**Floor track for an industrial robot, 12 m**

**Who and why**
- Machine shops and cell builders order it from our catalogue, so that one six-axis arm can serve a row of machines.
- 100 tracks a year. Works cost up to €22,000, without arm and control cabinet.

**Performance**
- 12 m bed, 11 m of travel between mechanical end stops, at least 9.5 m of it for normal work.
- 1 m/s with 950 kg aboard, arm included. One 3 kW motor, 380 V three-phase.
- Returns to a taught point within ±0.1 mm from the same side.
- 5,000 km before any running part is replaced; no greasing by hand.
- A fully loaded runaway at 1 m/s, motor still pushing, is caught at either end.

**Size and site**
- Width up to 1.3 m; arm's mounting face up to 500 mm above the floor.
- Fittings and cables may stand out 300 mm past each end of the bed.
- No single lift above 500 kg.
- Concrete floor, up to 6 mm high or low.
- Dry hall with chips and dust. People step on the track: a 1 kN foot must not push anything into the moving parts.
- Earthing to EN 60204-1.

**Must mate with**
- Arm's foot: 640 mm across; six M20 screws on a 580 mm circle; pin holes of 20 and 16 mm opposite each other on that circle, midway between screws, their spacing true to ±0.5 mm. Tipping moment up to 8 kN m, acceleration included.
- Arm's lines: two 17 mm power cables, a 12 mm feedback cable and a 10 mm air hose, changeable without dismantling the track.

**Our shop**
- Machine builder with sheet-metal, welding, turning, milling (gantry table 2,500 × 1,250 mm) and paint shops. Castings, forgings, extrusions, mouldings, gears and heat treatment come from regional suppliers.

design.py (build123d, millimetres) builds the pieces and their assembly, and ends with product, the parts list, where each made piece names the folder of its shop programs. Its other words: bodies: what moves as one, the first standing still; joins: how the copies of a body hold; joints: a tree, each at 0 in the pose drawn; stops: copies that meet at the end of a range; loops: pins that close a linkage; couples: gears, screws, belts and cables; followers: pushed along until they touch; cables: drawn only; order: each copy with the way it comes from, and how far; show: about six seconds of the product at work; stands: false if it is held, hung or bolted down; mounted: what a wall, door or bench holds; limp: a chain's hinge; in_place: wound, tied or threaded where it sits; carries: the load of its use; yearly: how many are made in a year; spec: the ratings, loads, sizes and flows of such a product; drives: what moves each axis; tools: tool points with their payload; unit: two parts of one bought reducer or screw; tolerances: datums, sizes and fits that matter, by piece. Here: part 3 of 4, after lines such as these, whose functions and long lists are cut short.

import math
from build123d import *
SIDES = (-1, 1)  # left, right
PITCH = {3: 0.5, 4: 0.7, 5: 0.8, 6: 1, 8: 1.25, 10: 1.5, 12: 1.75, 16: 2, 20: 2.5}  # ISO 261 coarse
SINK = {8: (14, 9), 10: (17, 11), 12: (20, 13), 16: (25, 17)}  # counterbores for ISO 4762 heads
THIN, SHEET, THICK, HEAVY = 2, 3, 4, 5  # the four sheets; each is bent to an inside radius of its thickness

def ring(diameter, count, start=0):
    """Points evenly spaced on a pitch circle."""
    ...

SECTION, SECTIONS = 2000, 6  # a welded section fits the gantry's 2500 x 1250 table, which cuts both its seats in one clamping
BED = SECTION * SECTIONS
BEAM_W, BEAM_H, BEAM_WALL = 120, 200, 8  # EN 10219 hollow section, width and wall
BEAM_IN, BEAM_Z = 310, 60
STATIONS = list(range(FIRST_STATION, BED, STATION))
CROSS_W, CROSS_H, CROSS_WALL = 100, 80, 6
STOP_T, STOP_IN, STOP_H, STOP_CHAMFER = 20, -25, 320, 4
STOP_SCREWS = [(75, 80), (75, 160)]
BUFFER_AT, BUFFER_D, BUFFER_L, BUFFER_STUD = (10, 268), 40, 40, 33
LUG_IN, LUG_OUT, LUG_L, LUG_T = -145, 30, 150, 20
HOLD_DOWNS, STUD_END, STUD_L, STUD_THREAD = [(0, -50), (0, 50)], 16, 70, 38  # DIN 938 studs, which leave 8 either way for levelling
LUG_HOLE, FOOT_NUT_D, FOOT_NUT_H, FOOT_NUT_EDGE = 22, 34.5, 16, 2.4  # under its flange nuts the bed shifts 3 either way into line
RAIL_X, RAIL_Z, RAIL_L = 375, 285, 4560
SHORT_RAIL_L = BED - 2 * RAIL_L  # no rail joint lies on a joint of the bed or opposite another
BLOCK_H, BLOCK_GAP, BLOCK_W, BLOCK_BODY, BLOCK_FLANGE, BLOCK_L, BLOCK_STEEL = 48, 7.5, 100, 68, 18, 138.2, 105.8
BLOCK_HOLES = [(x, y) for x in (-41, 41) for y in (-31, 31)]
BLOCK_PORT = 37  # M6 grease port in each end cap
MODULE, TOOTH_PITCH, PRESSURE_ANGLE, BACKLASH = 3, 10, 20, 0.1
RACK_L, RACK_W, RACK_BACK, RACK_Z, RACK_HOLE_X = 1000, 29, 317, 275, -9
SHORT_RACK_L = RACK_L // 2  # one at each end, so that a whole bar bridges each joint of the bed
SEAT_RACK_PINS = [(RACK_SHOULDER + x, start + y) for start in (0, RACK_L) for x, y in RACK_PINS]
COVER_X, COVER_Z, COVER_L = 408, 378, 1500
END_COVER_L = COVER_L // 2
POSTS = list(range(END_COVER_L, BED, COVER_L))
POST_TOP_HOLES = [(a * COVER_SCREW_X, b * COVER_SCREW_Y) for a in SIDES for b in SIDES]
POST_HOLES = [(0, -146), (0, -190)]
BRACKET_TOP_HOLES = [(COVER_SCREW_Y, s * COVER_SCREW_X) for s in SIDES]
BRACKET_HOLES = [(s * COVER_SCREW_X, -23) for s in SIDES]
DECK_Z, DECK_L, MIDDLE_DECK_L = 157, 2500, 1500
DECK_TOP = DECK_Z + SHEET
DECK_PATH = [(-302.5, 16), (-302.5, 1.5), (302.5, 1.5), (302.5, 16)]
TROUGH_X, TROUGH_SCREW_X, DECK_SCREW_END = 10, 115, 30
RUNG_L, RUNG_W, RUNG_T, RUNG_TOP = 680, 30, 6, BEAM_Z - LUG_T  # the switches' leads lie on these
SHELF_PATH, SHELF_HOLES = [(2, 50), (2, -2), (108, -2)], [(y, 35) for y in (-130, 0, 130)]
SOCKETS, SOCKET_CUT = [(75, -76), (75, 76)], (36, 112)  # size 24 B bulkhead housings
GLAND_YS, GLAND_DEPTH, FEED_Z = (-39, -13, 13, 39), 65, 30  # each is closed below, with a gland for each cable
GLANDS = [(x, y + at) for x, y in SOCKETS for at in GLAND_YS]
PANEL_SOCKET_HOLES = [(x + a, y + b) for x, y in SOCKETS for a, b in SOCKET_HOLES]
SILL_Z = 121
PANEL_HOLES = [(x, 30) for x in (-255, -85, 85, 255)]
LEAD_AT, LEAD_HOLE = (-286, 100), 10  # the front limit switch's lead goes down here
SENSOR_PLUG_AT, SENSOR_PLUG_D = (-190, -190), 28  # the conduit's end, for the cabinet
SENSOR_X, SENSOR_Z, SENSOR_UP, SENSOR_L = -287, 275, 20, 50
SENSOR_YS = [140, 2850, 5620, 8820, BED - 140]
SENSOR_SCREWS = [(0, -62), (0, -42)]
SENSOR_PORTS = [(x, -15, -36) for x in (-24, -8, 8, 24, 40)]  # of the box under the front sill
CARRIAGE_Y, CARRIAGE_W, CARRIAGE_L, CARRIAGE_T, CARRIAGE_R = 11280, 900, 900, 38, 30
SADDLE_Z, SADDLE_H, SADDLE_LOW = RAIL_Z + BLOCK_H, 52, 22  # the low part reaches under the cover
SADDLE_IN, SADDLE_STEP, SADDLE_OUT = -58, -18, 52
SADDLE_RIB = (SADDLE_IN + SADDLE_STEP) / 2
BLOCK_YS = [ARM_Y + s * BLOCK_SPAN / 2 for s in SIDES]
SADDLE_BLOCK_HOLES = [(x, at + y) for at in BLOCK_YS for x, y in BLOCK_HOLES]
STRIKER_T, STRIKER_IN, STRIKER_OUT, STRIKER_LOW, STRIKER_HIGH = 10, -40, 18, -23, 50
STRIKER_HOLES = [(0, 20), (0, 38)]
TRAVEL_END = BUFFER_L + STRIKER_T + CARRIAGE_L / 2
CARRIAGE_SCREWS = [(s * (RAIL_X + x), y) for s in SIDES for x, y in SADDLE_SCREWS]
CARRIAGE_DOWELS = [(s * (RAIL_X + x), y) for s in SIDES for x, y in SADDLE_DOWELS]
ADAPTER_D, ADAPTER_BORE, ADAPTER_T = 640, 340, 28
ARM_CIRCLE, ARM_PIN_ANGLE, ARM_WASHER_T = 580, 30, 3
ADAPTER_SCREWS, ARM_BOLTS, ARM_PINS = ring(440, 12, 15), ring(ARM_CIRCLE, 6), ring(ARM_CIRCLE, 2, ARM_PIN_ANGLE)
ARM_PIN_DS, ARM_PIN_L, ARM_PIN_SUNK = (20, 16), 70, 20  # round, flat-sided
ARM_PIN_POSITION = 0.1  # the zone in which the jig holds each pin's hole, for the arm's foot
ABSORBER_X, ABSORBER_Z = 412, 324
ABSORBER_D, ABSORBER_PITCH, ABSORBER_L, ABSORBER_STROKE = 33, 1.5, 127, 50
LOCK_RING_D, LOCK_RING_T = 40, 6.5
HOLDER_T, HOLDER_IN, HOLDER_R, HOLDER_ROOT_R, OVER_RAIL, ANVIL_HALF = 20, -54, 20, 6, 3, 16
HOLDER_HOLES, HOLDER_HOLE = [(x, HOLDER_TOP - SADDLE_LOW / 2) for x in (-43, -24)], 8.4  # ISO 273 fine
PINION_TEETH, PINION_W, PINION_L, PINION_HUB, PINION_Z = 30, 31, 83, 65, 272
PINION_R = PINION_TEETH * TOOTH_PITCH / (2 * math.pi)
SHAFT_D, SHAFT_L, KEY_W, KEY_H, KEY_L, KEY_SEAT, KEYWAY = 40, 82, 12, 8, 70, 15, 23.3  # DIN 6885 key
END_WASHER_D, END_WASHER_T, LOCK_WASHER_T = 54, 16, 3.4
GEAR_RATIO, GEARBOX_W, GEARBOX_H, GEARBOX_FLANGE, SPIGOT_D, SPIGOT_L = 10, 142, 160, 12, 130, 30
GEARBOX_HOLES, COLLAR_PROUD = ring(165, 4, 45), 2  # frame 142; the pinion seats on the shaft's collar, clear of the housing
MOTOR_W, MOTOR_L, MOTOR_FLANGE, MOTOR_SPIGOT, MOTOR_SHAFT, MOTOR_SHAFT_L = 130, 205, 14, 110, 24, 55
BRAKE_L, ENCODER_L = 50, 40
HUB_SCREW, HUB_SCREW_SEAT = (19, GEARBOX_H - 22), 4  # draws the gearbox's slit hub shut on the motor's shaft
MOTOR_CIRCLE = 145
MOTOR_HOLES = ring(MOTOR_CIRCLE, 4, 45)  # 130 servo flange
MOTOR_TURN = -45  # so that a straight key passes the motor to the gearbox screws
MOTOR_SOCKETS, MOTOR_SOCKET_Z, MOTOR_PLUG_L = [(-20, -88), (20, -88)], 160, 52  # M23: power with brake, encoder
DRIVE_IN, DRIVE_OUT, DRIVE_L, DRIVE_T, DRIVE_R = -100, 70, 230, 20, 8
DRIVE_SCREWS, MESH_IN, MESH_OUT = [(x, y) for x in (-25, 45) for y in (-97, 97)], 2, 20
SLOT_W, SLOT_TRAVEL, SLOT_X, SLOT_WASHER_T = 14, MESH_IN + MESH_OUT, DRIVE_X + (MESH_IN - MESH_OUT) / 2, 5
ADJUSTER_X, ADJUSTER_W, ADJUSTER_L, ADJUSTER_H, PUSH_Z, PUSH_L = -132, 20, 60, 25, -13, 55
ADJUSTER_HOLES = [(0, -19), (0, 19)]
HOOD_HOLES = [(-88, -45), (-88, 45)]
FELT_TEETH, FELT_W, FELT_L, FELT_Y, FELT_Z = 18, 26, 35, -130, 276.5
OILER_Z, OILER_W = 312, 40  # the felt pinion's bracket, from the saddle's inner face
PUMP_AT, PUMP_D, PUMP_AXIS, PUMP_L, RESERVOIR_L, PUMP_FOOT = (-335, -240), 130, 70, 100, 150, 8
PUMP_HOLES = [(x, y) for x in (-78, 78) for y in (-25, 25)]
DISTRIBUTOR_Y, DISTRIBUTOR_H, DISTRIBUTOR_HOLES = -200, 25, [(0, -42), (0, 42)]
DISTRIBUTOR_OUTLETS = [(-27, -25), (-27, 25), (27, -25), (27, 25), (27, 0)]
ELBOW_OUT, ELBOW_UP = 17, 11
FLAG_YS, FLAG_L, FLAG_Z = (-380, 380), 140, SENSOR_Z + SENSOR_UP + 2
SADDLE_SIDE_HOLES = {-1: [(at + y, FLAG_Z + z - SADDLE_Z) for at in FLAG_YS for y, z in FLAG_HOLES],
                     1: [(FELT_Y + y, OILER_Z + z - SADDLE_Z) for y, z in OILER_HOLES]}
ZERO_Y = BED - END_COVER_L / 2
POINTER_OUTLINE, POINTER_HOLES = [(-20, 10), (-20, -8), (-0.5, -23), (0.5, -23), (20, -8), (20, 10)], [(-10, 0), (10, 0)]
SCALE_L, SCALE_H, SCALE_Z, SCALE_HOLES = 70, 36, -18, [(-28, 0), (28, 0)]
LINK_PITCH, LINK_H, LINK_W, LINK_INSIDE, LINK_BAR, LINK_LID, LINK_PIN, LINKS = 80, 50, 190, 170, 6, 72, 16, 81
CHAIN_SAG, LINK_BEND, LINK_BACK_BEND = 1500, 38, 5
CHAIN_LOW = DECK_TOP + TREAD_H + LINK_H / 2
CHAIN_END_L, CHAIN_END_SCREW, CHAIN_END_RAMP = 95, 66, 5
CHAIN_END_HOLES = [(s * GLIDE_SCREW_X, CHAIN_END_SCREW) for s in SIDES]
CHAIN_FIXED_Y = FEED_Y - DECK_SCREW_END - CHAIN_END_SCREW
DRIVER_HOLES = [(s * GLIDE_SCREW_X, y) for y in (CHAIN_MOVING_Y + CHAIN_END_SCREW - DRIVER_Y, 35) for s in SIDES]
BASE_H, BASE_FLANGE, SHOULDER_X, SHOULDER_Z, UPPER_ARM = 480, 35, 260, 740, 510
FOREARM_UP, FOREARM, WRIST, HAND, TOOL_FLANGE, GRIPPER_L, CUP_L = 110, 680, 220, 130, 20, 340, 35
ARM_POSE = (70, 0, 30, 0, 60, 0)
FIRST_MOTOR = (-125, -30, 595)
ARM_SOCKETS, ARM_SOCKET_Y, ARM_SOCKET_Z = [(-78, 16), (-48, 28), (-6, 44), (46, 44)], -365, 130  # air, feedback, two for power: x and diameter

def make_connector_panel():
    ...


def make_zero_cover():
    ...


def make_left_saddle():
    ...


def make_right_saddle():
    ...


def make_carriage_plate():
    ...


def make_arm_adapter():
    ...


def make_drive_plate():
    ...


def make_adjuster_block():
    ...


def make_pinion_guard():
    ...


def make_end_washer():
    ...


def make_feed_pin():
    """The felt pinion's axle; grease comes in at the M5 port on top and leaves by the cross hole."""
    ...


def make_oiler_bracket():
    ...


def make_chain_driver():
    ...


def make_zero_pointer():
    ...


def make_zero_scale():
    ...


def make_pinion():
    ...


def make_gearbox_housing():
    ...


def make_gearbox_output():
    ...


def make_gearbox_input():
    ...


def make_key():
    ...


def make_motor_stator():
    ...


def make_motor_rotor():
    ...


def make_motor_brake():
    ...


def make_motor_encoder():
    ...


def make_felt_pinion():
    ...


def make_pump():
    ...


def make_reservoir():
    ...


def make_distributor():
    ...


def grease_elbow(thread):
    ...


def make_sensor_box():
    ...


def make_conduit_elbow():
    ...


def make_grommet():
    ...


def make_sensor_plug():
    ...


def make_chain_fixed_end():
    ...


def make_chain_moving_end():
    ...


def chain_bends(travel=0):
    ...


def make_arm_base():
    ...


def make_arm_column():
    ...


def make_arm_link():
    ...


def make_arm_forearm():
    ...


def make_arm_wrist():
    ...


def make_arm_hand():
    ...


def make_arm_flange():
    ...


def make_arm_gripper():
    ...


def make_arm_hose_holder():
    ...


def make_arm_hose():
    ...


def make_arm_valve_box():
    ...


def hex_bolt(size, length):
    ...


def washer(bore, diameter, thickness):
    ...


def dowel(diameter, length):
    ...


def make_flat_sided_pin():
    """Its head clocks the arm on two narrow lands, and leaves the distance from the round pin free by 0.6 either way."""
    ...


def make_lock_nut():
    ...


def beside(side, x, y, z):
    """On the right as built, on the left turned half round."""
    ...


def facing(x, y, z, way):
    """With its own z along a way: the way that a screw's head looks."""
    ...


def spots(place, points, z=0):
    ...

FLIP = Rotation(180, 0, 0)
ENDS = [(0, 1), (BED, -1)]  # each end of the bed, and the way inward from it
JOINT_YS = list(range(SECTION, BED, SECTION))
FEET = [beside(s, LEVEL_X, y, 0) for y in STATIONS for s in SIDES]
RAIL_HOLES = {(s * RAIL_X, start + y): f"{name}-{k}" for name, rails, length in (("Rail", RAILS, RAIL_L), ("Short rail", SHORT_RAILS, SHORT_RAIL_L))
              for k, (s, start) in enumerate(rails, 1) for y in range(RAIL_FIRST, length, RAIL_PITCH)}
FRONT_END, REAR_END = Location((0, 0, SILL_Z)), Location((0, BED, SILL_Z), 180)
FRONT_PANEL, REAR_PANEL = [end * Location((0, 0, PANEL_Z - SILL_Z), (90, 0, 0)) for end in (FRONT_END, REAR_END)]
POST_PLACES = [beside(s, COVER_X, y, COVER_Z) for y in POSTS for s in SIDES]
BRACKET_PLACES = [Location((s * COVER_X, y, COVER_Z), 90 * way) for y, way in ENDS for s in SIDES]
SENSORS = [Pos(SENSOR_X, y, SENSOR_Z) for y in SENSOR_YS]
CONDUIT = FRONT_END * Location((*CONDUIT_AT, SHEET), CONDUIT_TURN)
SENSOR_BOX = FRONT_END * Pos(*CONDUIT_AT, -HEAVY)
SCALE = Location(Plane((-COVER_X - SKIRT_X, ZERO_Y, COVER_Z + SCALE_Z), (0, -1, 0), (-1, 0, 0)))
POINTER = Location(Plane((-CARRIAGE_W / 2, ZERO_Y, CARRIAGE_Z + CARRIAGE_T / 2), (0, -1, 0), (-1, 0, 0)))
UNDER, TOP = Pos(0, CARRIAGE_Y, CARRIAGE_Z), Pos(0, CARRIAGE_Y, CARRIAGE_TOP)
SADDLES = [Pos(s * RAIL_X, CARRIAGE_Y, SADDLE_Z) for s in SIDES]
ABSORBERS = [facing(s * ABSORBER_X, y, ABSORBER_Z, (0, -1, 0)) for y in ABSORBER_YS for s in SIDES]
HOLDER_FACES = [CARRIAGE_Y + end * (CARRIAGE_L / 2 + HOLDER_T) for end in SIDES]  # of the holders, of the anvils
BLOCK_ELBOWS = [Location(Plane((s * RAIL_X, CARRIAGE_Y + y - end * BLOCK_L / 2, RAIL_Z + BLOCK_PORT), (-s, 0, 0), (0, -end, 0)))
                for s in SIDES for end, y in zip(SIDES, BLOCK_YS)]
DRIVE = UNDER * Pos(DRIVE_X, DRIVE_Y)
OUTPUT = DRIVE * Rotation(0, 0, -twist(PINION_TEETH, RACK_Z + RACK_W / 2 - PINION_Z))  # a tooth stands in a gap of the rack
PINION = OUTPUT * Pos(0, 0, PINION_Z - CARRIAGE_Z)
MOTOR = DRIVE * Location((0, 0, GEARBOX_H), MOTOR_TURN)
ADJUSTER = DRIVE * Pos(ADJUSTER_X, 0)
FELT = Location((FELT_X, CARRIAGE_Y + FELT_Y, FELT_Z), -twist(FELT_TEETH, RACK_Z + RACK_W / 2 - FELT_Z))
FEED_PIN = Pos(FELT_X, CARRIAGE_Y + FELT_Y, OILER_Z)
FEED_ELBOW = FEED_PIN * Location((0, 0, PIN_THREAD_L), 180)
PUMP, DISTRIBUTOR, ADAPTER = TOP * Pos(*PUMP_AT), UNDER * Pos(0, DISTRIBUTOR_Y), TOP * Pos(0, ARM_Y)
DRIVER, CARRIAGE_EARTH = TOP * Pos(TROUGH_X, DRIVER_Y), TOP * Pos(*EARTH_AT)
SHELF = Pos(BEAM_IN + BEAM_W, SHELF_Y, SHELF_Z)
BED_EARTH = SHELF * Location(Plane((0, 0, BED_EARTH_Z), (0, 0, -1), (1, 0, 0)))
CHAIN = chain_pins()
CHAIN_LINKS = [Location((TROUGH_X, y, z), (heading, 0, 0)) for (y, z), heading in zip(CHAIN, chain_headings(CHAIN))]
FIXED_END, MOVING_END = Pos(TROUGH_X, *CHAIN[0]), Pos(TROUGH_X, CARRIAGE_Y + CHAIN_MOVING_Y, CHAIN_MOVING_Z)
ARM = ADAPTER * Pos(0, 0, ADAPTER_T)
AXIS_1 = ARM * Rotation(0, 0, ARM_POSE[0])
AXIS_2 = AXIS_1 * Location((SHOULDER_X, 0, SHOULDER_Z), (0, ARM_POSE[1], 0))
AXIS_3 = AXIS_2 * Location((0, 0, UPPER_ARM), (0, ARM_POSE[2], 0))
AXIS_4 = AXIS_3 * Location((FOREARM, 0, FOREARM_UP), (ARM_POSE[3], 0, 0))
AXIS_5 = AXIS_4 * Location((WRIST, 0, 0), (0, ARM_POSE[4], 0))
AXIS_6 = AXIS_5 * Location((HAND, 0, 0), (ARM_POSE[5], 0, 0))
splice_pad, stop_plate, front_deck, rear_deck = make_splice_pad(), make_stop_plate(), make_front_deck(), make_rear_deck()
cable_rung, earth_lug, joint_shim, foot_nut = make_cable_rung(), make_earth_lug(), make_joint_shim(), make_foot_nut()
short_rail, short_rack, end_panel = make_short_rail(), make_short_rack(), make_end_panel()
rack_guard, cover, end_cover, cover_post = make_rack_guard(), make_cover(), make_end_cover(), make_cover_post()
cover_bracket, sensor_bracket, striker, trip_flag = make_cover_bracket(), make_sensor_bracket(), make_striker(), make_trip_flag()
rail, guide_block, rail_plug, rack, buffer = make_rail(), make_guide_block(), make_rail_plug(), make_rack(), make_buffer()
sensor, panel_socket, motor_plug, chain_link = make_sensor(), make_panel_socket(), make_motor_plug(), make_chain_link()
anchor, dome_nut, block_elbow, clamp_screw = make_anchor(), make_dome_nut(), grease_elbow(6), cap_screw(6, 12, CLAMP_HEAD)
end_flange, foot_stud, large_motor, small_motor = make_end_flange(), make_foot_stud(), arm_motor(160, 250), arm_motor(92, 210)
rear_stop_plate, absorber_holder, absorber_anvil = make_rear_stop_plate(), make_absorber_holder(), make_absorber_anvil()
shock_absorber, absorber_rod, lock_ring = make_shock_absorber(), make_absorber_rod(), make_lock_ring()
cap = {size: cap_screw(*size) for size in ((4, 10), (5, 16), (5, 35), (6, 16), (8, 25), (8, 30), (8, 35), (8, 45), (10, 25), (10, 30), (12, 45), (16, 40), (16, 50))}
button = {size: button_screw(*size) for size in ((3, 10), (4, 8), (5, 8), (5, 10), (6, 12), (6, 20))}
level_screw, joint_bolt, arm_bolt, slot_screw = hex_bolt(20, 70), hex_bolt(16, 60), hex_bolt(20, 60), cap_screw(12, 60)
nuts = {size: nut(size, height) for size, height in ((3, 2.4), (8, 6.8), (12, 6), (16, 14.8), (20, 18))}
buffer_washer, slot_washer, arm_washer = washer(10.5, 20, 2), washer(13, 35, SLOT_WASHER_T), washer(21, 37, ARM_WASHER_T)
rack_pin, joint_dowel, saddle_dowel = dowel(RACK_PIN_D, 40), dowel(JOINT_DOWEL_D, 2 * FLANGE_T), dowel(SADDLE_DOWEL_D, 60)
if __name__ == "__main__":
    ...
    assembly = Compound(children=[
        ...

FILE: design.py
        *[at * end_panel for at in (FRONT_PANEL, REAR_PANEL)],  # End panel
        *[at * button[5, 10] for panel in (FRONT_PANEL, REAR_PANEL) for at in spots(panel, PANEL_HOLES, THICK)],  # Panel screw
        SHELF * make_connector_panel(),  # Connector panel-1
        *[SHELF * facing(THICK, y, z, (1, 0, 0)) * button[6, 12] for y, z in SHELF_HOLES],  # Connector panel screw
        *[at * panel_socket for at in spots(SHELF, SOCKETS)],  # Panel socket
        *[at * cap[4, 10] for at in spots(SHELF, PANEL_SOCKET_HOLES, 4)],  # Socket screw

        *[beside(s, BEAM_IN, -STOP_T / 2, BEAM_Z) * stop_plate for s in SIDES],  # Stop plate
        *[beside(s, BEAM_IN, BED + STOP_T / 2, BEAM_Z) * rear_stop_plate for s in SIDES],  # Rear stop plate
        *[facing(s * (BEAM_IN + x), y - way * STOP_T, BEAM_Z + z, (0, -way, 0)) * cap[16, 40] for y, way in ENDS for s in SIDES for x, z in STOP_SCREWS],  # Stop screw
        *[facing(s * (BEAM_IN + BUFFER_AT[0]), y, BEAM_Z + BUFFER_AT[1], (0, way, 0)) * buffer for y, way in ENDS for s in SIDES],  # Buffer
        *[facing(s * (BEAM_IN + BUFFER_AT[0]), y - way * STOP_T, BEAM_Z + BUFFER_AT[1], (0, -way, 0)) * buffer_washer for y, way in ENDS for s in SIDES],  # Buffer washer
        *[facing(s * (BEAM_IN + BUFFER_AT[0]), y - way * (STOP_T + 2), BEAM_Z + BUFFER_AT[1], (0, -way, 0)) * dome_nut for y, way in ENDS for s in SIDES],  # Dome nut
        *[at * cover_post for at in POST_PLACES],  # Cover post
        *[facing(s * (BEAM_IN + BEAM_W + HEAVY), at + y, COVER_Z + z, (s, 0, 0)) * button[6, 12] for s in SIDES for at in POSTS for y, z in POST_HOLES],  # Post screw
        *[at * cover_bracket for at in BRACKET_PLACES],  # Cover bracket
        *[at * facing(HEAVY, y, z, (1, 0, 0)) * cap[5, 16] for at in BRACKET_PLACES for y, z in BRACKET_HOLES],  # Bracket screw
        *[beside(s, COVER_X, y + COVER_L / 2, COVER_Z) * cover for y in POSTS[:-1] for s in SIDES],  # Cover
        *[beside(s, COVER_X, y, COVER_Z) * end_cover for s, y in ((-1, END_COVER_L / 2), (1, END_COVER_L / 2), (1, ZERO_Y))],  # End cover
        beside(-1, COVER_X, ZERO_Y, COVER_Z) * make_zero_cover(),  # Zero cover-1
        *[at * button[5, 8] for post in POST_PLACES for at in spots(post, POST_TOP_HOLES)],  # Cover screw
        *[at * button[5, 8] for bracket in BRACKET_PLACES for at in spots(bracket, BRACKET_TOP_HOLES)],  # Cover screw
        SCALE * make_zero_scale(),  # Zero scale-1
        *[at * button[3, 10] for at in spots(SCALE, SCALE_HOLES, THIN)],  # Scale screw
        *[at * FLIP * nuts[3] for at in spots(SCALE, SCALE_HOLES, -SHEET)],  # Scale nut

        *[at * sensor_bracket for at in SENSORS],  # Sensor bracket
        *[facing(SHEET - BEAM_IN, at + y, SENSOR_Z + z, (1, 0, 0)) * button[5, 10] for at in SENSOR_YS for y, z in SENSOR_SCREWS],  # Sensor screw
        *[at * sensor for at in SENSORS],  # Proximity switch
        *[at * Pos(0, 0, z) * nuts[12] for z in (0, -SHEET - 6) for at in SENSORS],  # Sensor nut
        SENSOR_BOX * make_sensor_box(),  # Sensor box-1
        CONDUIT * make_conduit_elbow(),  # Conduit elbow-1
        FRONT_END * Pos(*LEAD_AT) * make_grommet(),  # Grommet-1
        Pos(*SENSOR_PLUG_AT, SENSOR_PLUG_D / 2) * make_sensor_plug(),  # Sensor plug-1

        *[Pos(s * RAIL_X, CARRIAGE_Y + y, RAIL_Z) * guide_block for s in SIDES for y in BLOCK_YS],  # Guide block
        SADDLES[0] * make_left_saddle(),  # Left saddle-1
        SADDLES[1] * make_right_saddle(),  # Right saddle-1
        *[at * cap[10, 25] for place in SADDLES for at in spots(place, SADDLE_BLOCK_HOLES, SADDLE_LOW - SINK[10][1])],  # Block screw
        *[beside(s, RAIL_X + SADDLE_RIB, CARRIAGE_Y + end * (CARRIAGE_L + STRIKER_T) / 2, SADDLE_Z) * striker for end in SIDES for s in SIDES],  # Striker
        *[facing(s * (RAIL_X + SADDLE_RIB), CARRIAGE_Y + end * (CARRIAGE_L / 2 + STRIKER_T), SADDLE_Z + z, (0, end, 0)) * cap[8, 25]
          for end in SIDES for s in SIDES for _, z in STRIKER_HOLES],  # Striker screw
        *[beside(s, ABSORBER_X, HOLDER_FACES[0] + HOLDER_T / 2, ABSORBER_Z) * absorber_holder for s in SIDES],  # Absorber holder
        *[beside(s, ABSORBER_X, HOLDER_FACES[1] - HOLDER_T / 2, ABSORBER_Z) * absorber_anvil for s in SIDES],  # Absorber anvil
        *[facing(s * (ABSORBER_X + x), y, ABSORBER_Z + z, (0, end, 0)) * cap[8, 35]
          for end, y in zip(SIDES, HOLDER_FACES) for s in SIDES for x, z in HOLDER_HOLES],  # Holder screw
        *[at * shock_absorber for at in ABSORBERS],  # Shock absorber
        *[at * absorber_rod for at in ABSORBERS],  # Absorber rod
        *[facing(s * ABSORBER_X, y, ABSORBER_Z, (0, end, 0)) * lock_ring for end, y in zip(SIDES, (HOLDER_FACES[0], BED + STOP_T)) for s in SIDES],  # Lock ring
        UNDER * make_carriage_plate(),  # Carriage plate-1
        *[at * cap[12, 45] for at in spots(TOP, CARRIAGE_SCREWS, -SINK[12][1])],  # Carriage screw
        *[at * saddle_dowel for at in spots(TOP, CARRIAGE_DOWELS, -61)],  # Saddle dowel
        ADAPTER * make_arm_adapter(),  # Arm adapter-1
        *[at * cap[16, 40] for at in spots(ARM, ADAPTER_SCREWS, -SINK[16][1])],  # Adapter screw
        ADAPTER * Pos(*ARM_PINS[0], -ARM_PIN_SUNK) * dowel(ARM_PIN_DS[0], ARM_PIN_L),  # Arm pin-1
        ADAPTER * Location((*ARM_PINS[1], -ARM_PIN_SUNK), ARM_PIN_ANGLE) * make_flat_sided_pin(),  # Flat-sided pin-1
        *[at * arm_washer for at in spots(ARM, ARM_BOLTS, BASE_FLANGE)],  # Arm washer
        *[at * arm_bolt for at in spots(ARM, ARM_BOLTS, BASE_FLANGE + ARM_WASHER_T)],  # Arm bolt
        *[Pos(-RAIL_X - SADDLE_IN, CARRIAGE_Y + y, FLAG_Z) * trip_flag for y in FLAG_YS],  # Trip flag
        *[SADDLES[0] * facing(SHEET - SADDLE_IN, y, z, (1, 0, 0)) * button[6, 12] for y, z in SADDLE_SIDE_HOLES[-1]],  # Flag screw
        POINTER * make_zero_pointer(),  # Zero pointer-1
        *[at * button[4, 8] for at in spots(POINTER, POINTER_HOLES, THIN)],  # Pointer screw

        DRIVE * make_drive_plate(),  # Drive plate-1
        *[at * slot_washer for at in spots(DRIVE, DRIVE_SCREWS, CARRIAGE_T)],  # Slot washer
        *[at * slot_screw for at in spots(DRIVE, DRIVE_SCREWS, CARRIAGE_T + SLOT_WASHER_T)],  # Slot screw
        ADJUSTER * make_adjuster_block(),  # Adjuster block-1
        *[at * FLIP * cap[8, 45] for at in spots(ADJUSTER, ADJUSTER_HOLES, -ADJUSTER_H)],  # Adjuster screw
        DRIVE * facing(DRIVE_IN - PUSH_L, 0, PUSH_Z, (-1, 0, 0)) * hex_bolt(8, PUSH_L),  # Push screw-1
        ADJUSTER * facing(-ADJUSTER_W / 2, 0, PUSH_Z, (-1, 0, 0)) * nuts[8],  # Push screw nut-1
        DRIVE * make_gearbox_housing(),  # Gearbox housing-1
        OUTPUT * make_gearbox_output(),  # Gearbox output-1
        DRIVE * make_gearbox_input(),  # Gearbox input-1
        DRIVE * facing(HUB_SCREW_SEAT, *HUB_SCREW, (1, 0, 0)) * cap[6, 16],  # Hub screw-1
        *[at * cap[10, 30] for at in spots(DRIVE, GEARBOX_HOLES, GEARBOX_FLANGE)],  # Gearbox screw
        OUTPUT * make_key(),  # Key-1
        PINION * make_pinion(),  # Pinion-1
        PINION * make_end_washer(),  # End washer-1
        PINION * Pos(0, 0, -END_WASHER_T) * FLIP * washer(17, 25.4, LOCK_WASHER_T),  # Lock washer-1
        PINION * Pos(0, 0, -END_WASHER_T - LOCK_WASHER_T) * FLIP * cap[16, 50],  # Pinion screw-1
        DRIVE * make_pinion_guard(),  # Pinion guard-1
        *[at * FLIP * button[6, 12] for at in spots(DRIVE, HOOD_HOLES, -DRIVE_T - THIN)],  # Pinion guard screw
        MOTOR * make_motor_stator(),  # Motor stator-1
        MOTOR * make_motor_rotor(),  # Motor rotor-1
        MOTOR * Pos(0, 0, MOTOR_L) * make_motor_brake(),  # Motor brake-1
        MOTOR * Pos(0, 0, MOTOR_L + BRAKE_L) * make_motor_encoder(),  # Motor encoder-1
        *[at * cap[8, 30] for at in spots(MOTOR, MOTOR_HOLES, MOTOR_FLANGE)],  # Motor screw
        *[at * motor_plug for at in spots(MOTOR, MOTOR_SOCKETS, MOTOR_SOCKET_Z)],  # Motor plug

        PUMP * make_pump(),  # Grease pump-1
        PUMP * Pos(0, -PUMP_L / 2, PUMP_AXIS) * make_reservoir(),  # Grease reservoir-1
        *[at * cap[8, 25] for at in spots(PUMP, PUMP_HOLES, PUMP_FOOT)],  # Pump screw
        DISTRIBUTOR * make_distributor(),  # Distributor-1
        *[at * FLIP * cap[5, 35] for at in spots(DISTRIBUTOR, DISTRIBUTOR_HOLES, -DISTRIBUTOR_H)],  # Distributor screw
        *[at * block_elbow for at in BLOCK_ELBOWS],  # Block elbow
        Pos(RAIL_X + SADDLE_IN, CARRIAGE_Y + FELT_Y, OILER_Z) * make_oiler_bracket(),  # Oiler bracket-1
        *[SADDLES[1] * facing(SADDLE_IN - THICK, y, z, (-1, 0, 0)) * button[6, 12] for y, z in SADDLE_SIDE_HOLES[1]],  # Oiler screw
        FEED_PIN * make_feed_pin(),  # Feed pin-1
        FEED_PIN * Pos(0, 0, THICK) * make_lock_nut(),  # Feed pin nut-1
        FEED_ELBOW * grease_elbow(5),  # Feed elbow-1
        FELT * make_felt_pinion(),  # Felt pinion-1

        DRIVER * make_chain_driver(),  # Chain driver-1
        *[at * button[6, 12] for at in spots(DRIVER, DRIVER_HOLES[2:], THICK)],  # Driver screw
        FIXED_END * make_chain_fixed_end(),  # Chain fixed end-1
        *[at * chain_link for at in CHAIN_LINKS],  # Chain link
        MOVING_END * make_chain_moving_end(),  # Chain moving end-1
        *[at * button[6, 20] for at in spots(FIXED_END, CHAIN_END_HOLES, LINK_BAR - LINK_H / 2)],  # Fixed end screw
        *[at * button[6, 20] for at in spots(MOVING_END, CHAIN_END_HOLES, LINK_BAR - LINK_H / 2)],  # Moving end screw
        *[at * earth_lug for at in (CARRIAGE_EARTH, BED_EARTH)],  # Earth lug
        *[at * Pos(0, 0, 1) * button[6, 12] for at in (CARRIAGE_EARTH, BED_EARTH)],  # Earth screw

        ARM * make_arm_base(),  # Arm base-1
        AXIS_1 * make_arm_column(),  # Arm column-1
        AXIS_1 * make_arm_hose(),  # Arm hose-1
        AXIS_2 * make_arm_link(),  # Arm link-1
        AXIS_2 * make_arm_hose_holder(),  # Arm hose holder-1
        AXIS_3 * make_arm_forearm(),  # Arm forearm-1
        AXIS_3 * make_arm_valve_box(),  # Arm valve box-1
        AXIS_4 * make_arm_wrist(),  # Arm wrist-1
        AXIS_5 * make_arm_hand(),  # Arm hand-1
        AXIS_6 * make_arm_flange(),  # Arm flange-1
        AXIS_6 * make_arm_gripper(),  # Arm gripper-1
        AXIS_1 * Pos(*FIRST_MOTOR) * large_motor,  # Arm main motor-1
        AXIS_2 * facing(0, 90, 0, (0, -1, 0)) * large_motor,  # Arm main motor-2
        AXIS_2 * facing(0, 200, UPPER_ARM, (0, 1, 0)) * large_motor,  # Arm main motor-3
        *[AXIS_3 * facing(-170, y, z, (-1, 0, 0)) * small_motor for y, z in ((-68, 160), (28, 160), (-20, 60))],  # Arm wrist motor
    ])


# ---- The product

def copies(name, count, first=1):
    return [f"{name}-{k}" for k in range(first, first + count)]


def made(material, finish, *names):
    return {name: {"folder": name.lower().replace(" ", "_"), "material": material, "finish": finish} for name in names}


def standard(size, finish, *names):
    return {name: {"bought": size, "finish": finish} for name in names}


def unit(name, material, finish, grams, threads=(), **more):
    return {"bought": name, "material": material, "finish": finish, "grams": grams, **({"threads": list(threads)} if threads else {}), **more}


def thread(size, start, end, male=False, pitch=None):
    return {"male": male, "d": size, "pitch": pitch or PITCH[size], "from": list(start), "to": list(end)}


def point(place, *at):
    return [round(v, 3) for v in (place * Pos(*at)).position] if at else [round(v, 3) for v in place.position]


def heading(place, *way):
    return [round(v, 6) for v in (place * Pos(*way)).position - place.position]


def put(names, way=(0, 0, 1), travel=80):
    return {"put": [names] if isinstance(names, str) else list(names), "from": list(way), "travel": travel}


def put_at_ends(name, count, inward, travel=60):
    """Half of the copies at the front, half at the rear, each from outside or from inside."""
    way = 1 if inward else -1
    return [put(copies(name, count // 2), (0, way, 0), travel), put(copies(name, count // 2, count // 2 + 1), (0, -way, 0), travel)]


S235, PAINT, BLACK, ZINC, ORANGE = "mild steel S235", "#c4c4b0 paint", "blackened steel", "zinc steel", "#f2571f paint"
GUIDE = "profile rail and carriage 35, long flanged, 60.2 kN, rails cut to length with matched joints"
GEARBOX = "planetary gearbox 142, 10:1, 5 arcmin, 450 N m, keyed shaft 40"
SERVO = "servo motor 130, 3 kW, 380 V, 14.3 N m at 2000 rpm, 43 N m peak, with 24 V brake and 23 bit multi-turn encoder"
LUBRICATOR = "grease pump 24 V 30 W, 1.5 l reservoir with follower piston and low-level contact"
CABLE_CHAIN = "cable chain 38 x 170, R125, pitch 80, gliding, with end brackets"
ABSORBER = "hydraulic safety shock absorber M33x1.5, stroke 50, 620 J a stroke, self-resetting, orificed for 1 m/s"
ROBOT = "six-axis robot arm, 50 kg payload, with its servo motors, reducers and vacuum gripper"
BELOW, LEFT, RIGHT, FRONT, BACK = (0, 0, -1), (-1, 0, 0), (1, 0, 0), (0, -1, 0), (0, 1, 0)

PIECES = {
    **made(S235, PAINT, "Left beam", "Right beam", "Front cross member", "Cross member", "Joint flange", "End flange", "Foot lug",
           "Cable rung", "Front sill", "Rear sill", "Pinion guard",
           "Front deck", "Middle deck", "Rear deck", "Trough wall", "Middle trough wall", "Front tray", "Rear tray", "Connector panel",
           "End panel", "Rack guard", "Cover", "End cover", "Zero cover", "Cover post", "Cover bracket", "Sensor bracket",
           "Left saddle", "Right saddle", "Carriage plate", "Striker", "Chain driver"),
    **made("structural steel S355", PAINT, "Stop plate"),
    **made(S235, "oiled dark steel", "Rail seat", "Rack seat"),
    **made(S235, "#9a9668 oiled steel", "Splice pad"),
    **made(S235, BLACK, "Floor plate", "Arm adapter", "Drive plate", "Adjuster block"),
    **made(S235, ZINC, "Trip flag", "Oiler bracket"),
    **made("galvanised steel DX51D", ZINC, "Joint shim"),
    **made("HDPE", "black plastic", "Glide bar"),
    **made("steel C45", BLACK, "End washer", "Feed pin"),
    **made("stainless steel 304", "stainless steel", "Zero pointer", "Zero scale"),
    **made("structural steel S355", PAINT, "Rear stop plate"),
    **made(S235, BLACK, "Absorber holder", "Absorber anvil"),
    **{name: unit(GUIDE, "bearing steel", "polished steel", round(6.3 * length)) for name, length in (("Rail", RAIL_L), ("Short rail", SHORT_RAIL_L))},
    "Guide block": unit(GUIDE, "bearing steel", "ground steel", 2060,
                        [thread(10, (x, y, BLOCK_H), (x, y, BLOCK_H - BLOCK_FLANGE)) for x, y in BLOCK_HOLES]
                        + [thread(6, (0, s * BLOCK_L / 2, BLOCK_PORT), (0, s * (BLOCK_L / 2 - 7), BLOCK_PORT)) for s in SIDES]),
    "Rail cap": unit("rail hole cap C8", "acetal (POM)", "#1c6b48 plastic", 0.5),
    "Rail clamp screw": unit("eccentric rail clamp screw M6x12, hexagon socket", "steel", BLACK, 6, [thread(6, (0, 0, 0), (0, 0, -12), True)]),
    **{name: unit(f"helical rack module 3, right hand, 29 x 29 x {length}, 50 HRC, ground to 0.036 mm/m", "steel C45", BLACK, round(5.7 * length))
       for name, length in (("Rack", RACK_L), ("Short rack", SHORT_RACK_L))},
    # The rack's maker sells the pinion that matches it, with its flanks ground after hardening.
    "Pinion": unit("helical pinion module 3, 30 teeth, left hand, keyed bore 40 H6, case-hardened 60 HRC, flanks ground to quality 6",
                   "case-hardening steel 16MnCr5", "ground steel", 2250),
    # The foot nuts draw lug and floor plate against the levelling screw, over air: 50 N m and no more, with thread locker.
    "Foot nut": unit("flange nut M16, smooth, class 8, zinc plated, DIN 6923", "steel", ZINC, 52, [thread(16, (0, 0, 0), (0, 0, FOOT_NUT_H))]),
    "Slot washer": unit("hardened clamping washer DIN 6340 M12, 13 x 35 x 5", "steel", BLACK, 33),
    "Foot stud": unit("stud DIN938 M16x70", "steel", BLACK, 120,
                      [thread(16, (0, 0, 0), (0, 0, -STUD_END), True), thread(16, (0, 0, STUD_L - STUD_THREAD), (0, 0, STUD_L), True)]),
    "Anchor": unit("chemical anchor M16x190 with nut and washer", "steel", "yellow zinc steel", 120),
    "Buffer": unit("polyurethane buffer 40 x 40 with M10x33 stud", "polyurethane", "#d8323c plastic", 85, [thread(10, (0, 0, 0), (0, 0, -BUFFER_STUD), True)]),
    "Shock absorber": unit(ABSORBER, "steel", BLACK, 540, [thread(ABSORBER_D, (0, 0, 0), (0, 0, -ABSORBER_L), True, ABSORBER_PITCH)]),
    "Absorber rod": unit(ABSORBER, "steel", "ground steel", 110),
    "Lock ring": unit("slotted lock ring M33x1.5, 40 x 6.5", "steel", BLACK, 19, [thread(ABSORBER_D, (0, 0, 0), (0, 0, LOCK_RING_T), pitch=ABSORBER_PITCH)]),
    "Gearbox housing": unit(GEARBOX, "steel", "aluminium", 10500,
                            [thread(8, (x, y, GEARBOX_H), (x, y, GEARBOX_H - 20)) for x, y in ring(MOTOR_CIRCLE, 4, 45 + MOTOR_TURN)]),

    "Gearbox output": unit(GEARBOX, "steel", "ground steel", 4500, [thread(16, (0, 0, -SPIGOT_L - SHAFT_L), (0, 0, 36 - SPIGOT_L - SHAFT_L))]),
    "Gearbox input": unit(GEARBOX, "steel", "ground steel", 1000, [thread(6, (-1, *HUB_SCREW), (-16, *HUB_SCREW))]),
    "Flat-sided pin": unit("flat-sided locating pin 16 m6 x 70, head 15.8 h6 x 24 with lands 2.5 wide", "steel", "steel", 90),
    "Lock washer": unit("wedge-locking washer pair M16, 17 x 25.4 x 3.4", "steel", ZINC, 7),
    "Key": unit("parallel key DIN6885 A 12 x 8 x 70, steel C45", "steel C45", "steel", 51),
    "Motor stator": unit(SERVO, "aluminium", "black paint", 10500,
                         [thread(23, (x, y, MOTOR_SOCKET_Z), (x, y, MOTOR_SOCKET_Z - 10), True, 1) for x, y in MOTOR_SOCKETS]),
    "Motor rotor": unit(SERVO, "steel", "ground steel", 4500),
    "Motor brake": unit(SERVO, "steel", "black paint", 2400),
    "Motor encoder": unit(SERVO, "aluminium", "black paint", 400),
    "Motor plug": unit("keyed servo plug M23, 630 V 28 A", "zinc", "nickel", 130, [thread(23, (0, 0, 0), (0, 0, -12), pitch=1)]),
    "Grease pump": unit(LUBRICATOR, "aluminium", "black paint", 2600),
    "Grease reservoir": unit(LUBRICATOR, "PC", "#a89a30 plastic", 1800),
    "Distributor": unit("progressive grease distributor, 5 metered outlets", "steel", ZINC, 600),
    "Block elbow": unit("grease line elbow M6, 4 mm tube, swivelling", "brass", "nickel", 9, [thread(6, (0, 0, 0), (0, 0, -5), True)]),
    "Feed elbow": unit("grease line elbow M5, 4 mm tube, swivelling", "brass", "nickel", 9, [thread(5, (0, 0, 0), (0, 0, -5), True)]),
    "Felt pinion": unit("felt lubricating pinion module 3, 18 teeth, left hand", "felt", "#d9d2bd felt", 25),
    "Proximity switch": unit("inductive proximity switch M12, 4 mm, 24 V PNP normally closed", "brass", "black plastic", 30,
                             [thread(12, (0, 0, SENSOR_UP), (0, 0, SENSOR_UP - SENSOR_L), True, 1)]),
    "Sensor box": unit("sensor distribution box, 5 x M8 sockets, 24 V, IP67", "PBT-GF30", "black plastic", 160, [thread(16, (0, 0, 0), (0, 0, -14), pitch=1.5)]),
    "Conduit elbow": unit("swivelling conduit elbow M16x1.5", "zinc", "nickel", 70, [thread(16, (0, 0, 0), (0, 0, -20), True, 1.5)]),
    "Grommet": unit("cable grommet for a 10 hole, 8 grip", "rubber", "black rubber", 1),
    "Sensor plug": unit("keyed signal plug M23, 12 poles, 24 V", "zinc", "nickel", 120),
    "Panel socket": unit("keyed modular bulkhead connector 24 B, 500 V 40 A, IP65, with rear hood and four glands", "aluminium", "grey paint", 600),
    "Earth lug": unit("ring terminal M6, 16 mm2", "copper", "tin", 8),
    "Chain link": unit(CABLE_CHAIN, "PA6-GF30", "black plastic", 175),
    "Chain fixed end": unit(CABLE_CHAIN, "PA6-GF30", "black plastic", 210),
    "Chain moving end": unit(CABLE_CHAIN, "PA6-GF30", "black plastic", 205),
    **{name: unit(ROBOT, "aluminium", finish, 1000 * kg) for name, finish, kg in (
        ("Arm base", "black paint", 165), ("Arm column", ORANGE, 165), ("Arm link", ORANGE, 70), ("Arm forearm", ORANGE, 75),
        ("Arm valve box", "black plastic", 6), ("Arm wrist", ORANGE, 16), ("Arm hand", "aluminium", 9), ("Arm flange", "steel", 2),
        ("Arm hose holder", "black plastic", 3), ("Arm hose", "black plastic", 1), ("Arm gripper", "black paint", 6),
        ("Arm main motor", "black paint", 22), ("Arm wrist motor", "black paint", 6))},
    **standard("ISO4762 M4x10", ZINC, "Socket screw"),
    **standard("ISO4762 M5x16", BLACK, "Bracket screw"),
    **standard("ISO4762 M5x35", BLACK, "Distributor screw"),
    **standard("ISO4762 M6x16", BLACK, "Hub screw"),
    **standard("ISO4762 M8x25", BLACK, "Striker screw", "Pump screw"),
    **standard("ISO4762 M8x30", BLACK, "Rail screw", "Rack screw", "Motor screw"),
    **standard("ISO4762 M8x35", BLACK, "Holder screw"),  # 10.9, at 35 N m
    **standard("ISO4762 M8x45", BLACK, "Adjuster screw"),
    **standard("ISO4762 M10x25", BLACK, "Block screw"),
    **standard("ISO4762 M10x30", BLACK, "Gearbox screw"),
    **standard("ISO4762 M12x45", BLACK, "Carriage screw"),
    **standard("ISO4762 M12x60", BLACK, "Slot screw"),  # 10.9, at 110 N m once the mesh is set on the rack: they hold 35 kN against 11 kN at peak torque
    **standard("ISO4762 M16x40", BLACK, "Stop screw", "Adapter screw"),
    **standard("ISO4762 M16x50", BLACK, "Pinion screw"),  # 8.8, at 200 N m
    **standard("ISO7380 M3x10", ZINC, "Scale screw"),
    **standard("ISO7380 M4x8", ZINC, "Guard screw", "Pointer screw"),
    **standard("ISO7380 M5x8", ZINC, "Cover screw"),
    **standard("ISO7380 M5x10", ZINC, "Tray screw", "Panel screw", "Sensor screw"),
    **standard("ISO7380 M6x12", ZINC, "Deck screw", "Post screw", "Flag screw", "Oiler screw", "Driver screw", "Earth screw", "Pinion guard screw",
               "Connector panel screw"),
    **standard("ISO7380 M6x20", ZINC, "Fixed end screw", "Moving end screw", "Glide screw"),
    **standard("ISO4017 M8x55", BLACK, "Push screw"),
    **standard("ISO4017 M16x60", BLACK, "Joint bolt"),
    **standard("ISO4017 M20x60", BLACK, "Arm bolt"),
    **standard("ISO4017 M20x70", BLACK, "Levelling screw"),
    **standard("ISO4032 M3", ZINC, "Scale nut"),
    **standard("ISO4032 M8", ZINC, "Push screw nut"),
    **standard("ISO7040 M10", ZINC, "Feed pin nut"),
    **standard("ISO4032 M16", BLACK, "Joint nut"),
    **standard("ISO4032 M20", BLACK, "Levelling nut"),
    **standard("ISO4035 M12x1", "nickel", "Sensor nut"),
    **standard("DIN1587 M10", "chrome", "Dome nut"),
    **standard("ISO7089 M10", ZINC, "Buffer washer"),
    **standard("ISO7089 M20", BLACK, "Arm washer"),  # 300 HV, on the arm's aluminium foot
    **standard("ISO2338 8x40", "steel", "Rack pin"),
    **standard("ISO2338 10x60", "steel", "Saddle dowel"),
    **standard("ISO2338 12x40", "steel", "Joint dowel"),
    **standard("ISO2338 20x70", "steel", "Arm pin"),
}
PIECES["Foot lug"]["threads"] = [thread(20, (0, 0, LUG_T), (0, 0, 0))]


def of_section(n, names):
    count = len(names) // SECTIONS
    return names[count * n:count * (n + 1)]


def section_welds(n):
    """MAG fillet welds of one bed section."""
    beams, lugs = [f"Left beam-{n + 1}", f"Right beam-{n + 1}"], of_section(n, LUGS)
    pairs = [(member, b) for member in of_section(n, MEMBERS) for b in beams]
    pairs += [(copy, beams[k % 2]) for k, copy in enumerate(of_section(n, FLANGES) + lugs)]
    pairs += [(of_section(n, RUNGS)[k // 2], lug) for k, lug in enumerate(lugs)]
    pairs += [(f"{name}-{n + 1}", b) for name, b in zip(("Rail seat", "Rack seat"), beams)]
    if n in SILLS:
        pairs += [(SILLS[n][0], other) for other in (*beams, *SILLS[n][1:])]
    return [[*pair, "weld"] for pair in pairs]


def section_steps(n):
    return [put(f"Left beam-{n + 1}"), put(of_section(n, MEMBERS), RIGHT), put(f"Right beam-{n + 1}", RIGHT),
            *[put(copy, travel=200) for copy in SILLS.get(n, ())[:2]],
            put(of_section(n, FLANGES)[:2], FRONT), put(of_section(n, FLANGES)[2:], BACK),
            put(of_section(n, LUGS), BELOW), put(of_section(n, RUNGS), BELOW),
            put([f"Rail seat-{n + 1}", f"Rack seat-{n + 1}"])]


FLANGES = [*copies("End flange", 2), *copies("Joint flange", 4 * len(JOINT_YS)), *copies("End flange", 2, 3)]
LUGS, RUNGS = copies("Foot lug", len(FEET)), copies("Cable rung", len(STATIONS))
MEMBERS = ["Front cross member-1", *copies("Cross member", len(STATIONS) - 1)]
SILLS = {0: ("Front sill-1", "Splice pad-1", MEMBERS[0]), SECTIONS - 1: ("Rear sill-1", "Splice pad-2", MEMBERS[-1])}
ARM_BODIES = {"column": ["Arm column-1", "Arm main motor-1", "Arm hose-1"], "upper arm": ["Arm link-1", *copies("Arm main motor", 2, 2), "Arm hose holder-1"],
              "forearm": ["Arm forearm-1", "Arm valve box-1", *copies("Arm wrist motor", 3)], "wrist": ["Arm wrist-1"],
              "hand": ["Arm hand-1"], "tool": ["Arm flange-1", "Arm gripper-1"]}
ARM_AXES = [(AXIS_1, (0, 0, 1), (-95, 275), "Arm main motor-1", "Arm base-1", 2400, 128),
            (AXIS_2, (0, 1, 0), (-45, 95), "Arm main motor-2", "Arm column-1", 3200, 102),
            (AXIS_3, (0, 1, 0), (-170, 68), "Arm main motor-3", "Arm forearm-1", 2400, 128),
            (AXIS_4, (1, 0, 0), (-350, 350), "Arm wrist motor-1", "Arm wrist-1", 300, 260),
            (AXIS_5, (0, 1, 0), (-119, 119), "Arm wrist-1", "Arm hand-1", 300, 245),
            (AXIS_6, (1, 0, 0), (-350, 350), "Arm hand-1", "Arm flange-1", 180, 322)]
LINK_BODIES = [f"chain {k + 1}" for k in range(LINKS)]
CHAIN_BODIES, CHAIN_AS_DRAWN, CLOSING_PIN = ["bed", *LINK_BODIES, "carriage"], chain_bends(), 27
# link: its pin, what it hangs on, and its axis; the links beyond the closing pin hang on the carriage
CHAIN_HINGES = {body: (k, CHAIN_BODIES[k], RIGHT) if k < CLOSING_PIN else (k + 1, CHAIN_BODIES[k + 2], LEFT) for k, body in enumerate(LINK_BODIES)}
# 3 kW are 14.3 N m at 2000 rpm: 2845 N at 1 m/s. Between the slow-down switches the motor may run to 3000 rpm, with 9.5 N m: 1900 N at 1.5 m/s.
MOTOR_TORQUE, MOTOR_PEAK, MOTOR_RPM, EFFICIENCY = 14.3, 43, 2000, 0.95
THRUST = GEAR_RATIO * EFFICIENCY * 1000 / PINION_R  # N at the rack for each N m of the motor
STROKE = [TRAVEL_END - CARRIAGE_Y, BED - TRAVEL_END - CARRIAGE_Y]  # from buffer to buffer
# absorber: its rod, its body, what carries it, and what pushes the rod in
ABSORBER_SLIDES = {f"absorber {k}": (f"Absorber rod-{k}", f"Shock absorber-{k}", on, struck) for k, (on, struck) in enumerate(
    [("carriage", "Stop plate-1"), ("carriage", "Stop plate-2"), ("bed", "Absorber anvil-1"), ("bed", "Absorber anvil-2")], 1)}


def via(body, place, at, way):
    return [body, point(place, *at), heading(place, *way)]


def gland_mouth(k, aside=0):
    return point(SHELF, GLANDS[k][0] + aside, GLANDS[k][1], -GLAND_DEPTH)


def chain_cable(d, finish, lane, mouth, *on_carriage):
    """From its gland under the right beam, up through the hatch, and along its lane in the chain."""
    x, (mouth_x, y, mouth_z), turn_r = TROUGH_X + lane, mouth, (CHAIN_LOW - FEED_Z) / 2
    on_bed = [(mouth, BELOW), ([mouth_x - mouth_z + FEED_Z, y, FEED_Z], LEFT), ([x + turn_r, y, FEED_Z], LEFT),
              ([x, y, FEED_Z + turn_r], (0, 0, 1)), ([x, y - turn_r, CHAIN_LOW], FRONT), ([x, CHAIN_FIXED_Y + LINK_PITCH / 2, CHAIN_LOW], FRONT)]
    return {"d": d, "finish": finish, "through": [
        *[["bed", at, way] for at, way in on_bed],
        *[via(body, link, (lane, LINK_PITCH / 2, 0), BACK) for body, link in zip(LINK_BODIES, CHAIN_LINKS)],
        via("carriage", MOVING_END, (lane, LINK_PITCH / 2, 0), BACK), *on_carriage]}


def to_motor(plug, lane):
    x, y = MOTOR_SOCKETS[plug]
    return [via("carriage", MOVING_END, (lane, CHAIN_END_L + 10, 55), (0, 0, 1)), via("carriage", MOTOR, (x, y, MOTOR_SOCKET_Z - MOTOR_PLUG_L), (0, 0, 1))]


def to_arm(socket):
    return via("carriage", ARM, (ARM_SOCKETS[socket][0], ARM_SOCKET_Y, ARM_SOCKET_Z), (0, 0, 1))


def sensor_lead(k):
    """Down beside the deck and along the rungs to the sensor box; the front one has its spare length coiled on the tray."""
    y, port, low = SENSOR_YS[k], point(SENSOR_BOX, *SENSOR_PORTS[k]), RUNG_TOP + 2.5
    start = [([SENSOR_X, y, SENSOR_Z + SENSOR_UP - SENSOR_L], BELOW)]
    if k:
        gap, drop = (DECK_PATH[0][0] - SHEET / 2 - BEAM_IN) / 2, min(y - 35, STATIONS[-1] - CROSS_W)
        route = [([gap, drop, DECK_TOP + 22], BELOW), ([gap, drop, DECK_Z - 10], BELOW), ([gap, drop, low + 20], BELOW),
                 ([gap, drop - 20, low], FRONT), ([port[0], drop - 350, low], FRONT), ([port[0], port[1] + 25, low], FRONT)]
    else:
        coil = [([-262 + 30 * c, 100 - 24 * s, SILL_Z + 24 - 1.4 * n], (-s, -c, 0)) for n, (c, s) in enumerate([(0, -1), (1, 0), (0, 1), (-1, 0)] * 3)]
        route = [([SENSOR_X, 112, SILL_Z + 60], BELOW), *coil[2:-1], ([*LEAD_AT, SILL_Z], BELOW), ([*LEAD_AT, low + 20], BELOW)]
    return {"d": 4, "finish": "black rubber", "through": [["bed", at, way] for at, way in start + route + [(port, (0, 0, 1))]]}


def grease_line(outlet, elbow):
    x, y = DISTRIBUTOR_OUTLETS[outlet]
    return {"d": 4, "finish": "white plastic", "through": [via("carriage", DISTRIBUTOR, (x, y, -DISTRIBUTOR_H / 2), (math.copysign(1, x), 0, 0)),
            via("carriage", elbow, (ELBOW_OUT + 70, 0, ELBOW_UP), LEFT), via("carriage", elbow, (ELBOW_OUT, 0, ELBOW_UP), LEFT)]}


def travel_to(travel):
    """The chain rolls on with the carriage."""
    bends = chain_bends(travel)
    return {"track": travel, **{link: round(bends[pin] - CHAIN_AS_DRAWN[pin], 6) for link, (pin, *_) in CHAIN_HINGES.items()}}


TRACK_SPEED = MOTOR_RPM / GEAR_RATIO * PINION_TEETH * TOOTH_PITCH / 60
SHOW_RUN, SHOW_STEP, SHOW_RAMP, SHOW_PICK, SHOW_PLACE = 5600, 40, 1500, -70, 110


def step_seconds(run):
    """The carriage speeds up and brakes evenly, within the motor's rated torque."""
    from_rest = min(run, SHOW_RUN + SHOW_STEP - run) - SHOW_STEP / 2
    return round(SHOW_STEP / min(TRACK_SPEED, math.sqrt(2 * SHOW_RAMP * from_rest)), 4)


product = {
    "name": "Floor track for an industrial robot, 12 m, 3 kW, 380 V",
    "yearly": 100,
    "pieces": PIECES,
    "bodies": {
        "bed": [],
        "carriage": [copy for name, count in {
            "Carriage plate": 1, "Left saddle": 1, "Right saddle": 1, "Guide block": 4, "Block screw": 16, "Striker": 4, "Striker screw": 8,
            "Absorber holder": 2, "Absorber anvil": 2, "Holder screw": 8, "Shock absorber": 2, "Lock ring": 2,
            "Carriage screw": 14, "Saddle dowel": 4, "Arm adapter": 1, "Adapter screw": 12, "Arm pin": 1, "Flat-sided pin": 1,
            "Arm washer": 6, "Arm bolt": 6, "Arm base": 1,
            "Trip flag": 2, "Flag screw": 4, "Zero pointer": 1, "Pointer screw": 2, "Drive plate": 1, "Slot washer": 4, "Slot screw": 4,
            "Adjuster block": 1, "Adjuster screw": 2, "Push screw": 1, "Push screw nut": 1, "Gearbox housing": 1, "Gearbox screw": 4,
            "Motor stator": 1, "Motor brake": 1, "Motor encoder": 1, "Motor screw": 4, "Motor plug": 2, "Grease pump": 1,
            "Grease reservoir": 1, "Pump screw": 4, "Distributor": 1, "Distributor screw": 2, "Block elbow": 4, "Oiler bracket": 1,
            "Oiler screw": 2, "Feed pin": 1, "Feed pin nut": 1, "Feed elbow": 1, "Chain driver": 1, "Driver screw": 2,
            "Chain moving end": 1, "Moving end screw": 2, "Earth lug": 1, "Earth screw": 1, "Pinion guard": 1,
            "Pinion guard screw": 2}.items() for copy in copies(name, count)],
        "pinion": ["Pinion-1", "Gearbox output-1", "Key-1", "End washer-1", "Lock washer-1", "Pinion screw-1"],
        "rotor": ["Motor rotor-1", "Gearbox input-1", "Hub screw-1"],
        "felt pinion": ["Felt pinion-1"],
        **{body: [rod] for body, (rod, *_) in ABSORBER_SLIDES.items()},
        **ARM_BODIES,
        **{body: [link] for body, link in zip(LINK_BODIES, copies("Chain link", LINKS))},
    },
    "joins": [
        *[weld for n in range(SECTIONS) for weld in section_welds(n)],
        *[[f"Rail cap-{k}", rail, "press"] for k, rail in enumerate(RAIL_HOLES.values(), 1)],  # the caps are 0.3 larger before they go in
        # Each dowel's two holes are reamed together once the pieces are aligned, the racks by a gauge rack; each piece lists its own part of the hole
        *[[f"Rack pin-{k + 1}", f"Rack seat-{k // 4 + 1}", "press"] for k in range(SECTIONS * len(SEAT_RACK_PINS))],
        *[[f"Joint dowel-{k + 1}", f"Joint flange-{k // 2 * 4 + k % 2 + 1}", "press"] for k in range(2 * len(JOINT_YS))],  # m6 in H7, tapped into both flanges
        *[[f"Saddle dowel-{k + 1}", ("Left saddle-1", "Right saddle-1")[k // 2], "press"] for k in range(4)],
        *[[pin, "Arm adapter-1", "press"] for pin in ("Arm pin-1", "Flat-sided pin-1")],
        ["Gearbox input-1", "Motor rotor-1", "clamp"],
    ],
    # Saddles and adapter are screwed tight to the carriage plate, then drilled and reamed with it for their pins; the four stay a matched set.
    "tolerances": {"together": [[name, "Carriage plate"] for name in ("Left saddle", "Right saddle", "Arm adapter")],
                   "Arm adapter": {"features": [{"at": point(Pos(*at, ADAPTER_T / 2)), "position": ARM_PIN_POSITION} for at in ARM_PINS]}},
    "joints": [
        {"name": "track", "type": "slide", "on": "bed", "moves": "carriage", "at": point(SADDLES[1]), "axis": BACK, "range": STROKE},
        # Each arm axis has its own full range; the arm's controller forbids the poses in which it would meet itself or the track
        *[{"name": f"arm {k + 1}", "type": "hinge", "on": on, "moves": moves, "at": point(place), "axis": heading(place, *axis),
           "range": [limit - ARM_POSE[k] for limit in limits]}
          for k, (on, moves, (place, axis, limits, *_)) in enumerate(zip(["carriage", *ARM_BODIES], ARM_BODIES, ARM_AXES))],
        *[{"name": body, "type": "hinge", "on": "carriage", "moves": body, "at": point(place), "axis": [0, 0, 1]}
          for body, place in (("pinion", DRIVE), ("rotor", MOTOR), ("felt pinion", FELT))],
        *[{"name": body, "type": "slide", "on": on, "moves": body, "at": point(place), "axis": BACK, "range": [0, ABSORBER_STROKE]}
          for place, (body, (_, _, on, _)) in zip(ABSORBERS, ABSORBER_SLIDES.items())],
        *[{"name": link, "type": "hinge", "on": on, "moves": link, "at": [TROUGH_X, *CHAIN[pin]], "axis": axis, "limp": True,
           "range": [-LINK_BEND - CHAIN_AS_DRAWN[pin], (LINK_BACK_BEND if pin else 0) - CHAIN_AS_DRAWN[pin]]}
          for link, (pin, on, axis) in CHAIN_HINGES.items()],
    ],
    # The closing pin is a hinge like the others. The chain's weight and its trough keep it on the path of chain_pins()
    "loops": [{"between": CHAIN_BODIES[CLOSING_PIN:CLOSING_PIN + 2], "at": [TROUGH_X, *CHAIN[CLOSING_PIN]], "axis": RIGHT}],
    "stops": [{"joint": "track", "at": STROKE[0], "between": ["Striker-2", "Buffer-2"]},
              {"joint": "track", "at": STROKE[1], "between": ["Striker-4", "Buffer-4"]},
              *[{"joint": joint, "at": at, "between": [rod, case]} for joint, (rod, case, *_) in ABSORBER_SLIDES.items() for at in (0, ABSORBER_STROKE)]],
    "followers": [{"joint": joint, "between": [rod, struck], "toward": -1} for joint, (rod, _, _, struck) in ABSORBER_SLIDES.items()],
    # Both pinions stand on Rack-11 and roll on over the other bars
    "couples": [
        {"follows": "pinion", "drive": "track", "ratio": -360 / (PINION_TEETH * TOOTH_PITCH), "between": ["Pinion-1", "Rack-11"]},
        {"follows": "felt pinion", "drive": "track", "ratio": -360 / (FELT_TEETH * TOOTH_PITCH), "between": ["Felt pinion-1", "Rack-11"]},
        {"follows": "rotor", "drive": "pinion", "ratio": GEAR_RATIO, "between": ["Gearbox input-1", "Gearbox output-1"], "unit": True},
    ],
    "drives": [
        {"joint": "track", "by": ["Motor stator-1", "Motor rotor-1"], "rated": round(MOTOR_TORQUE * THRUST), "peak": round(MOTOR_PEAK * THRUST),
         "speed": TRACK_SPEED, "brake": True},
        *[{"joint": f"arm {k + 1}", "by": [motor, other], "rated": rated, "peak": 2 * rated, "speed": speed, "brake": True}
          for k, (*_, motor, other, rated, speed) in enumerate(ARM_AXES)],
    ],
    "tools": [{"on": "Arm gripper-1", "at": point(AXIS_6, GRIPPER_L, 0, 0), "payload_kg": 50}],
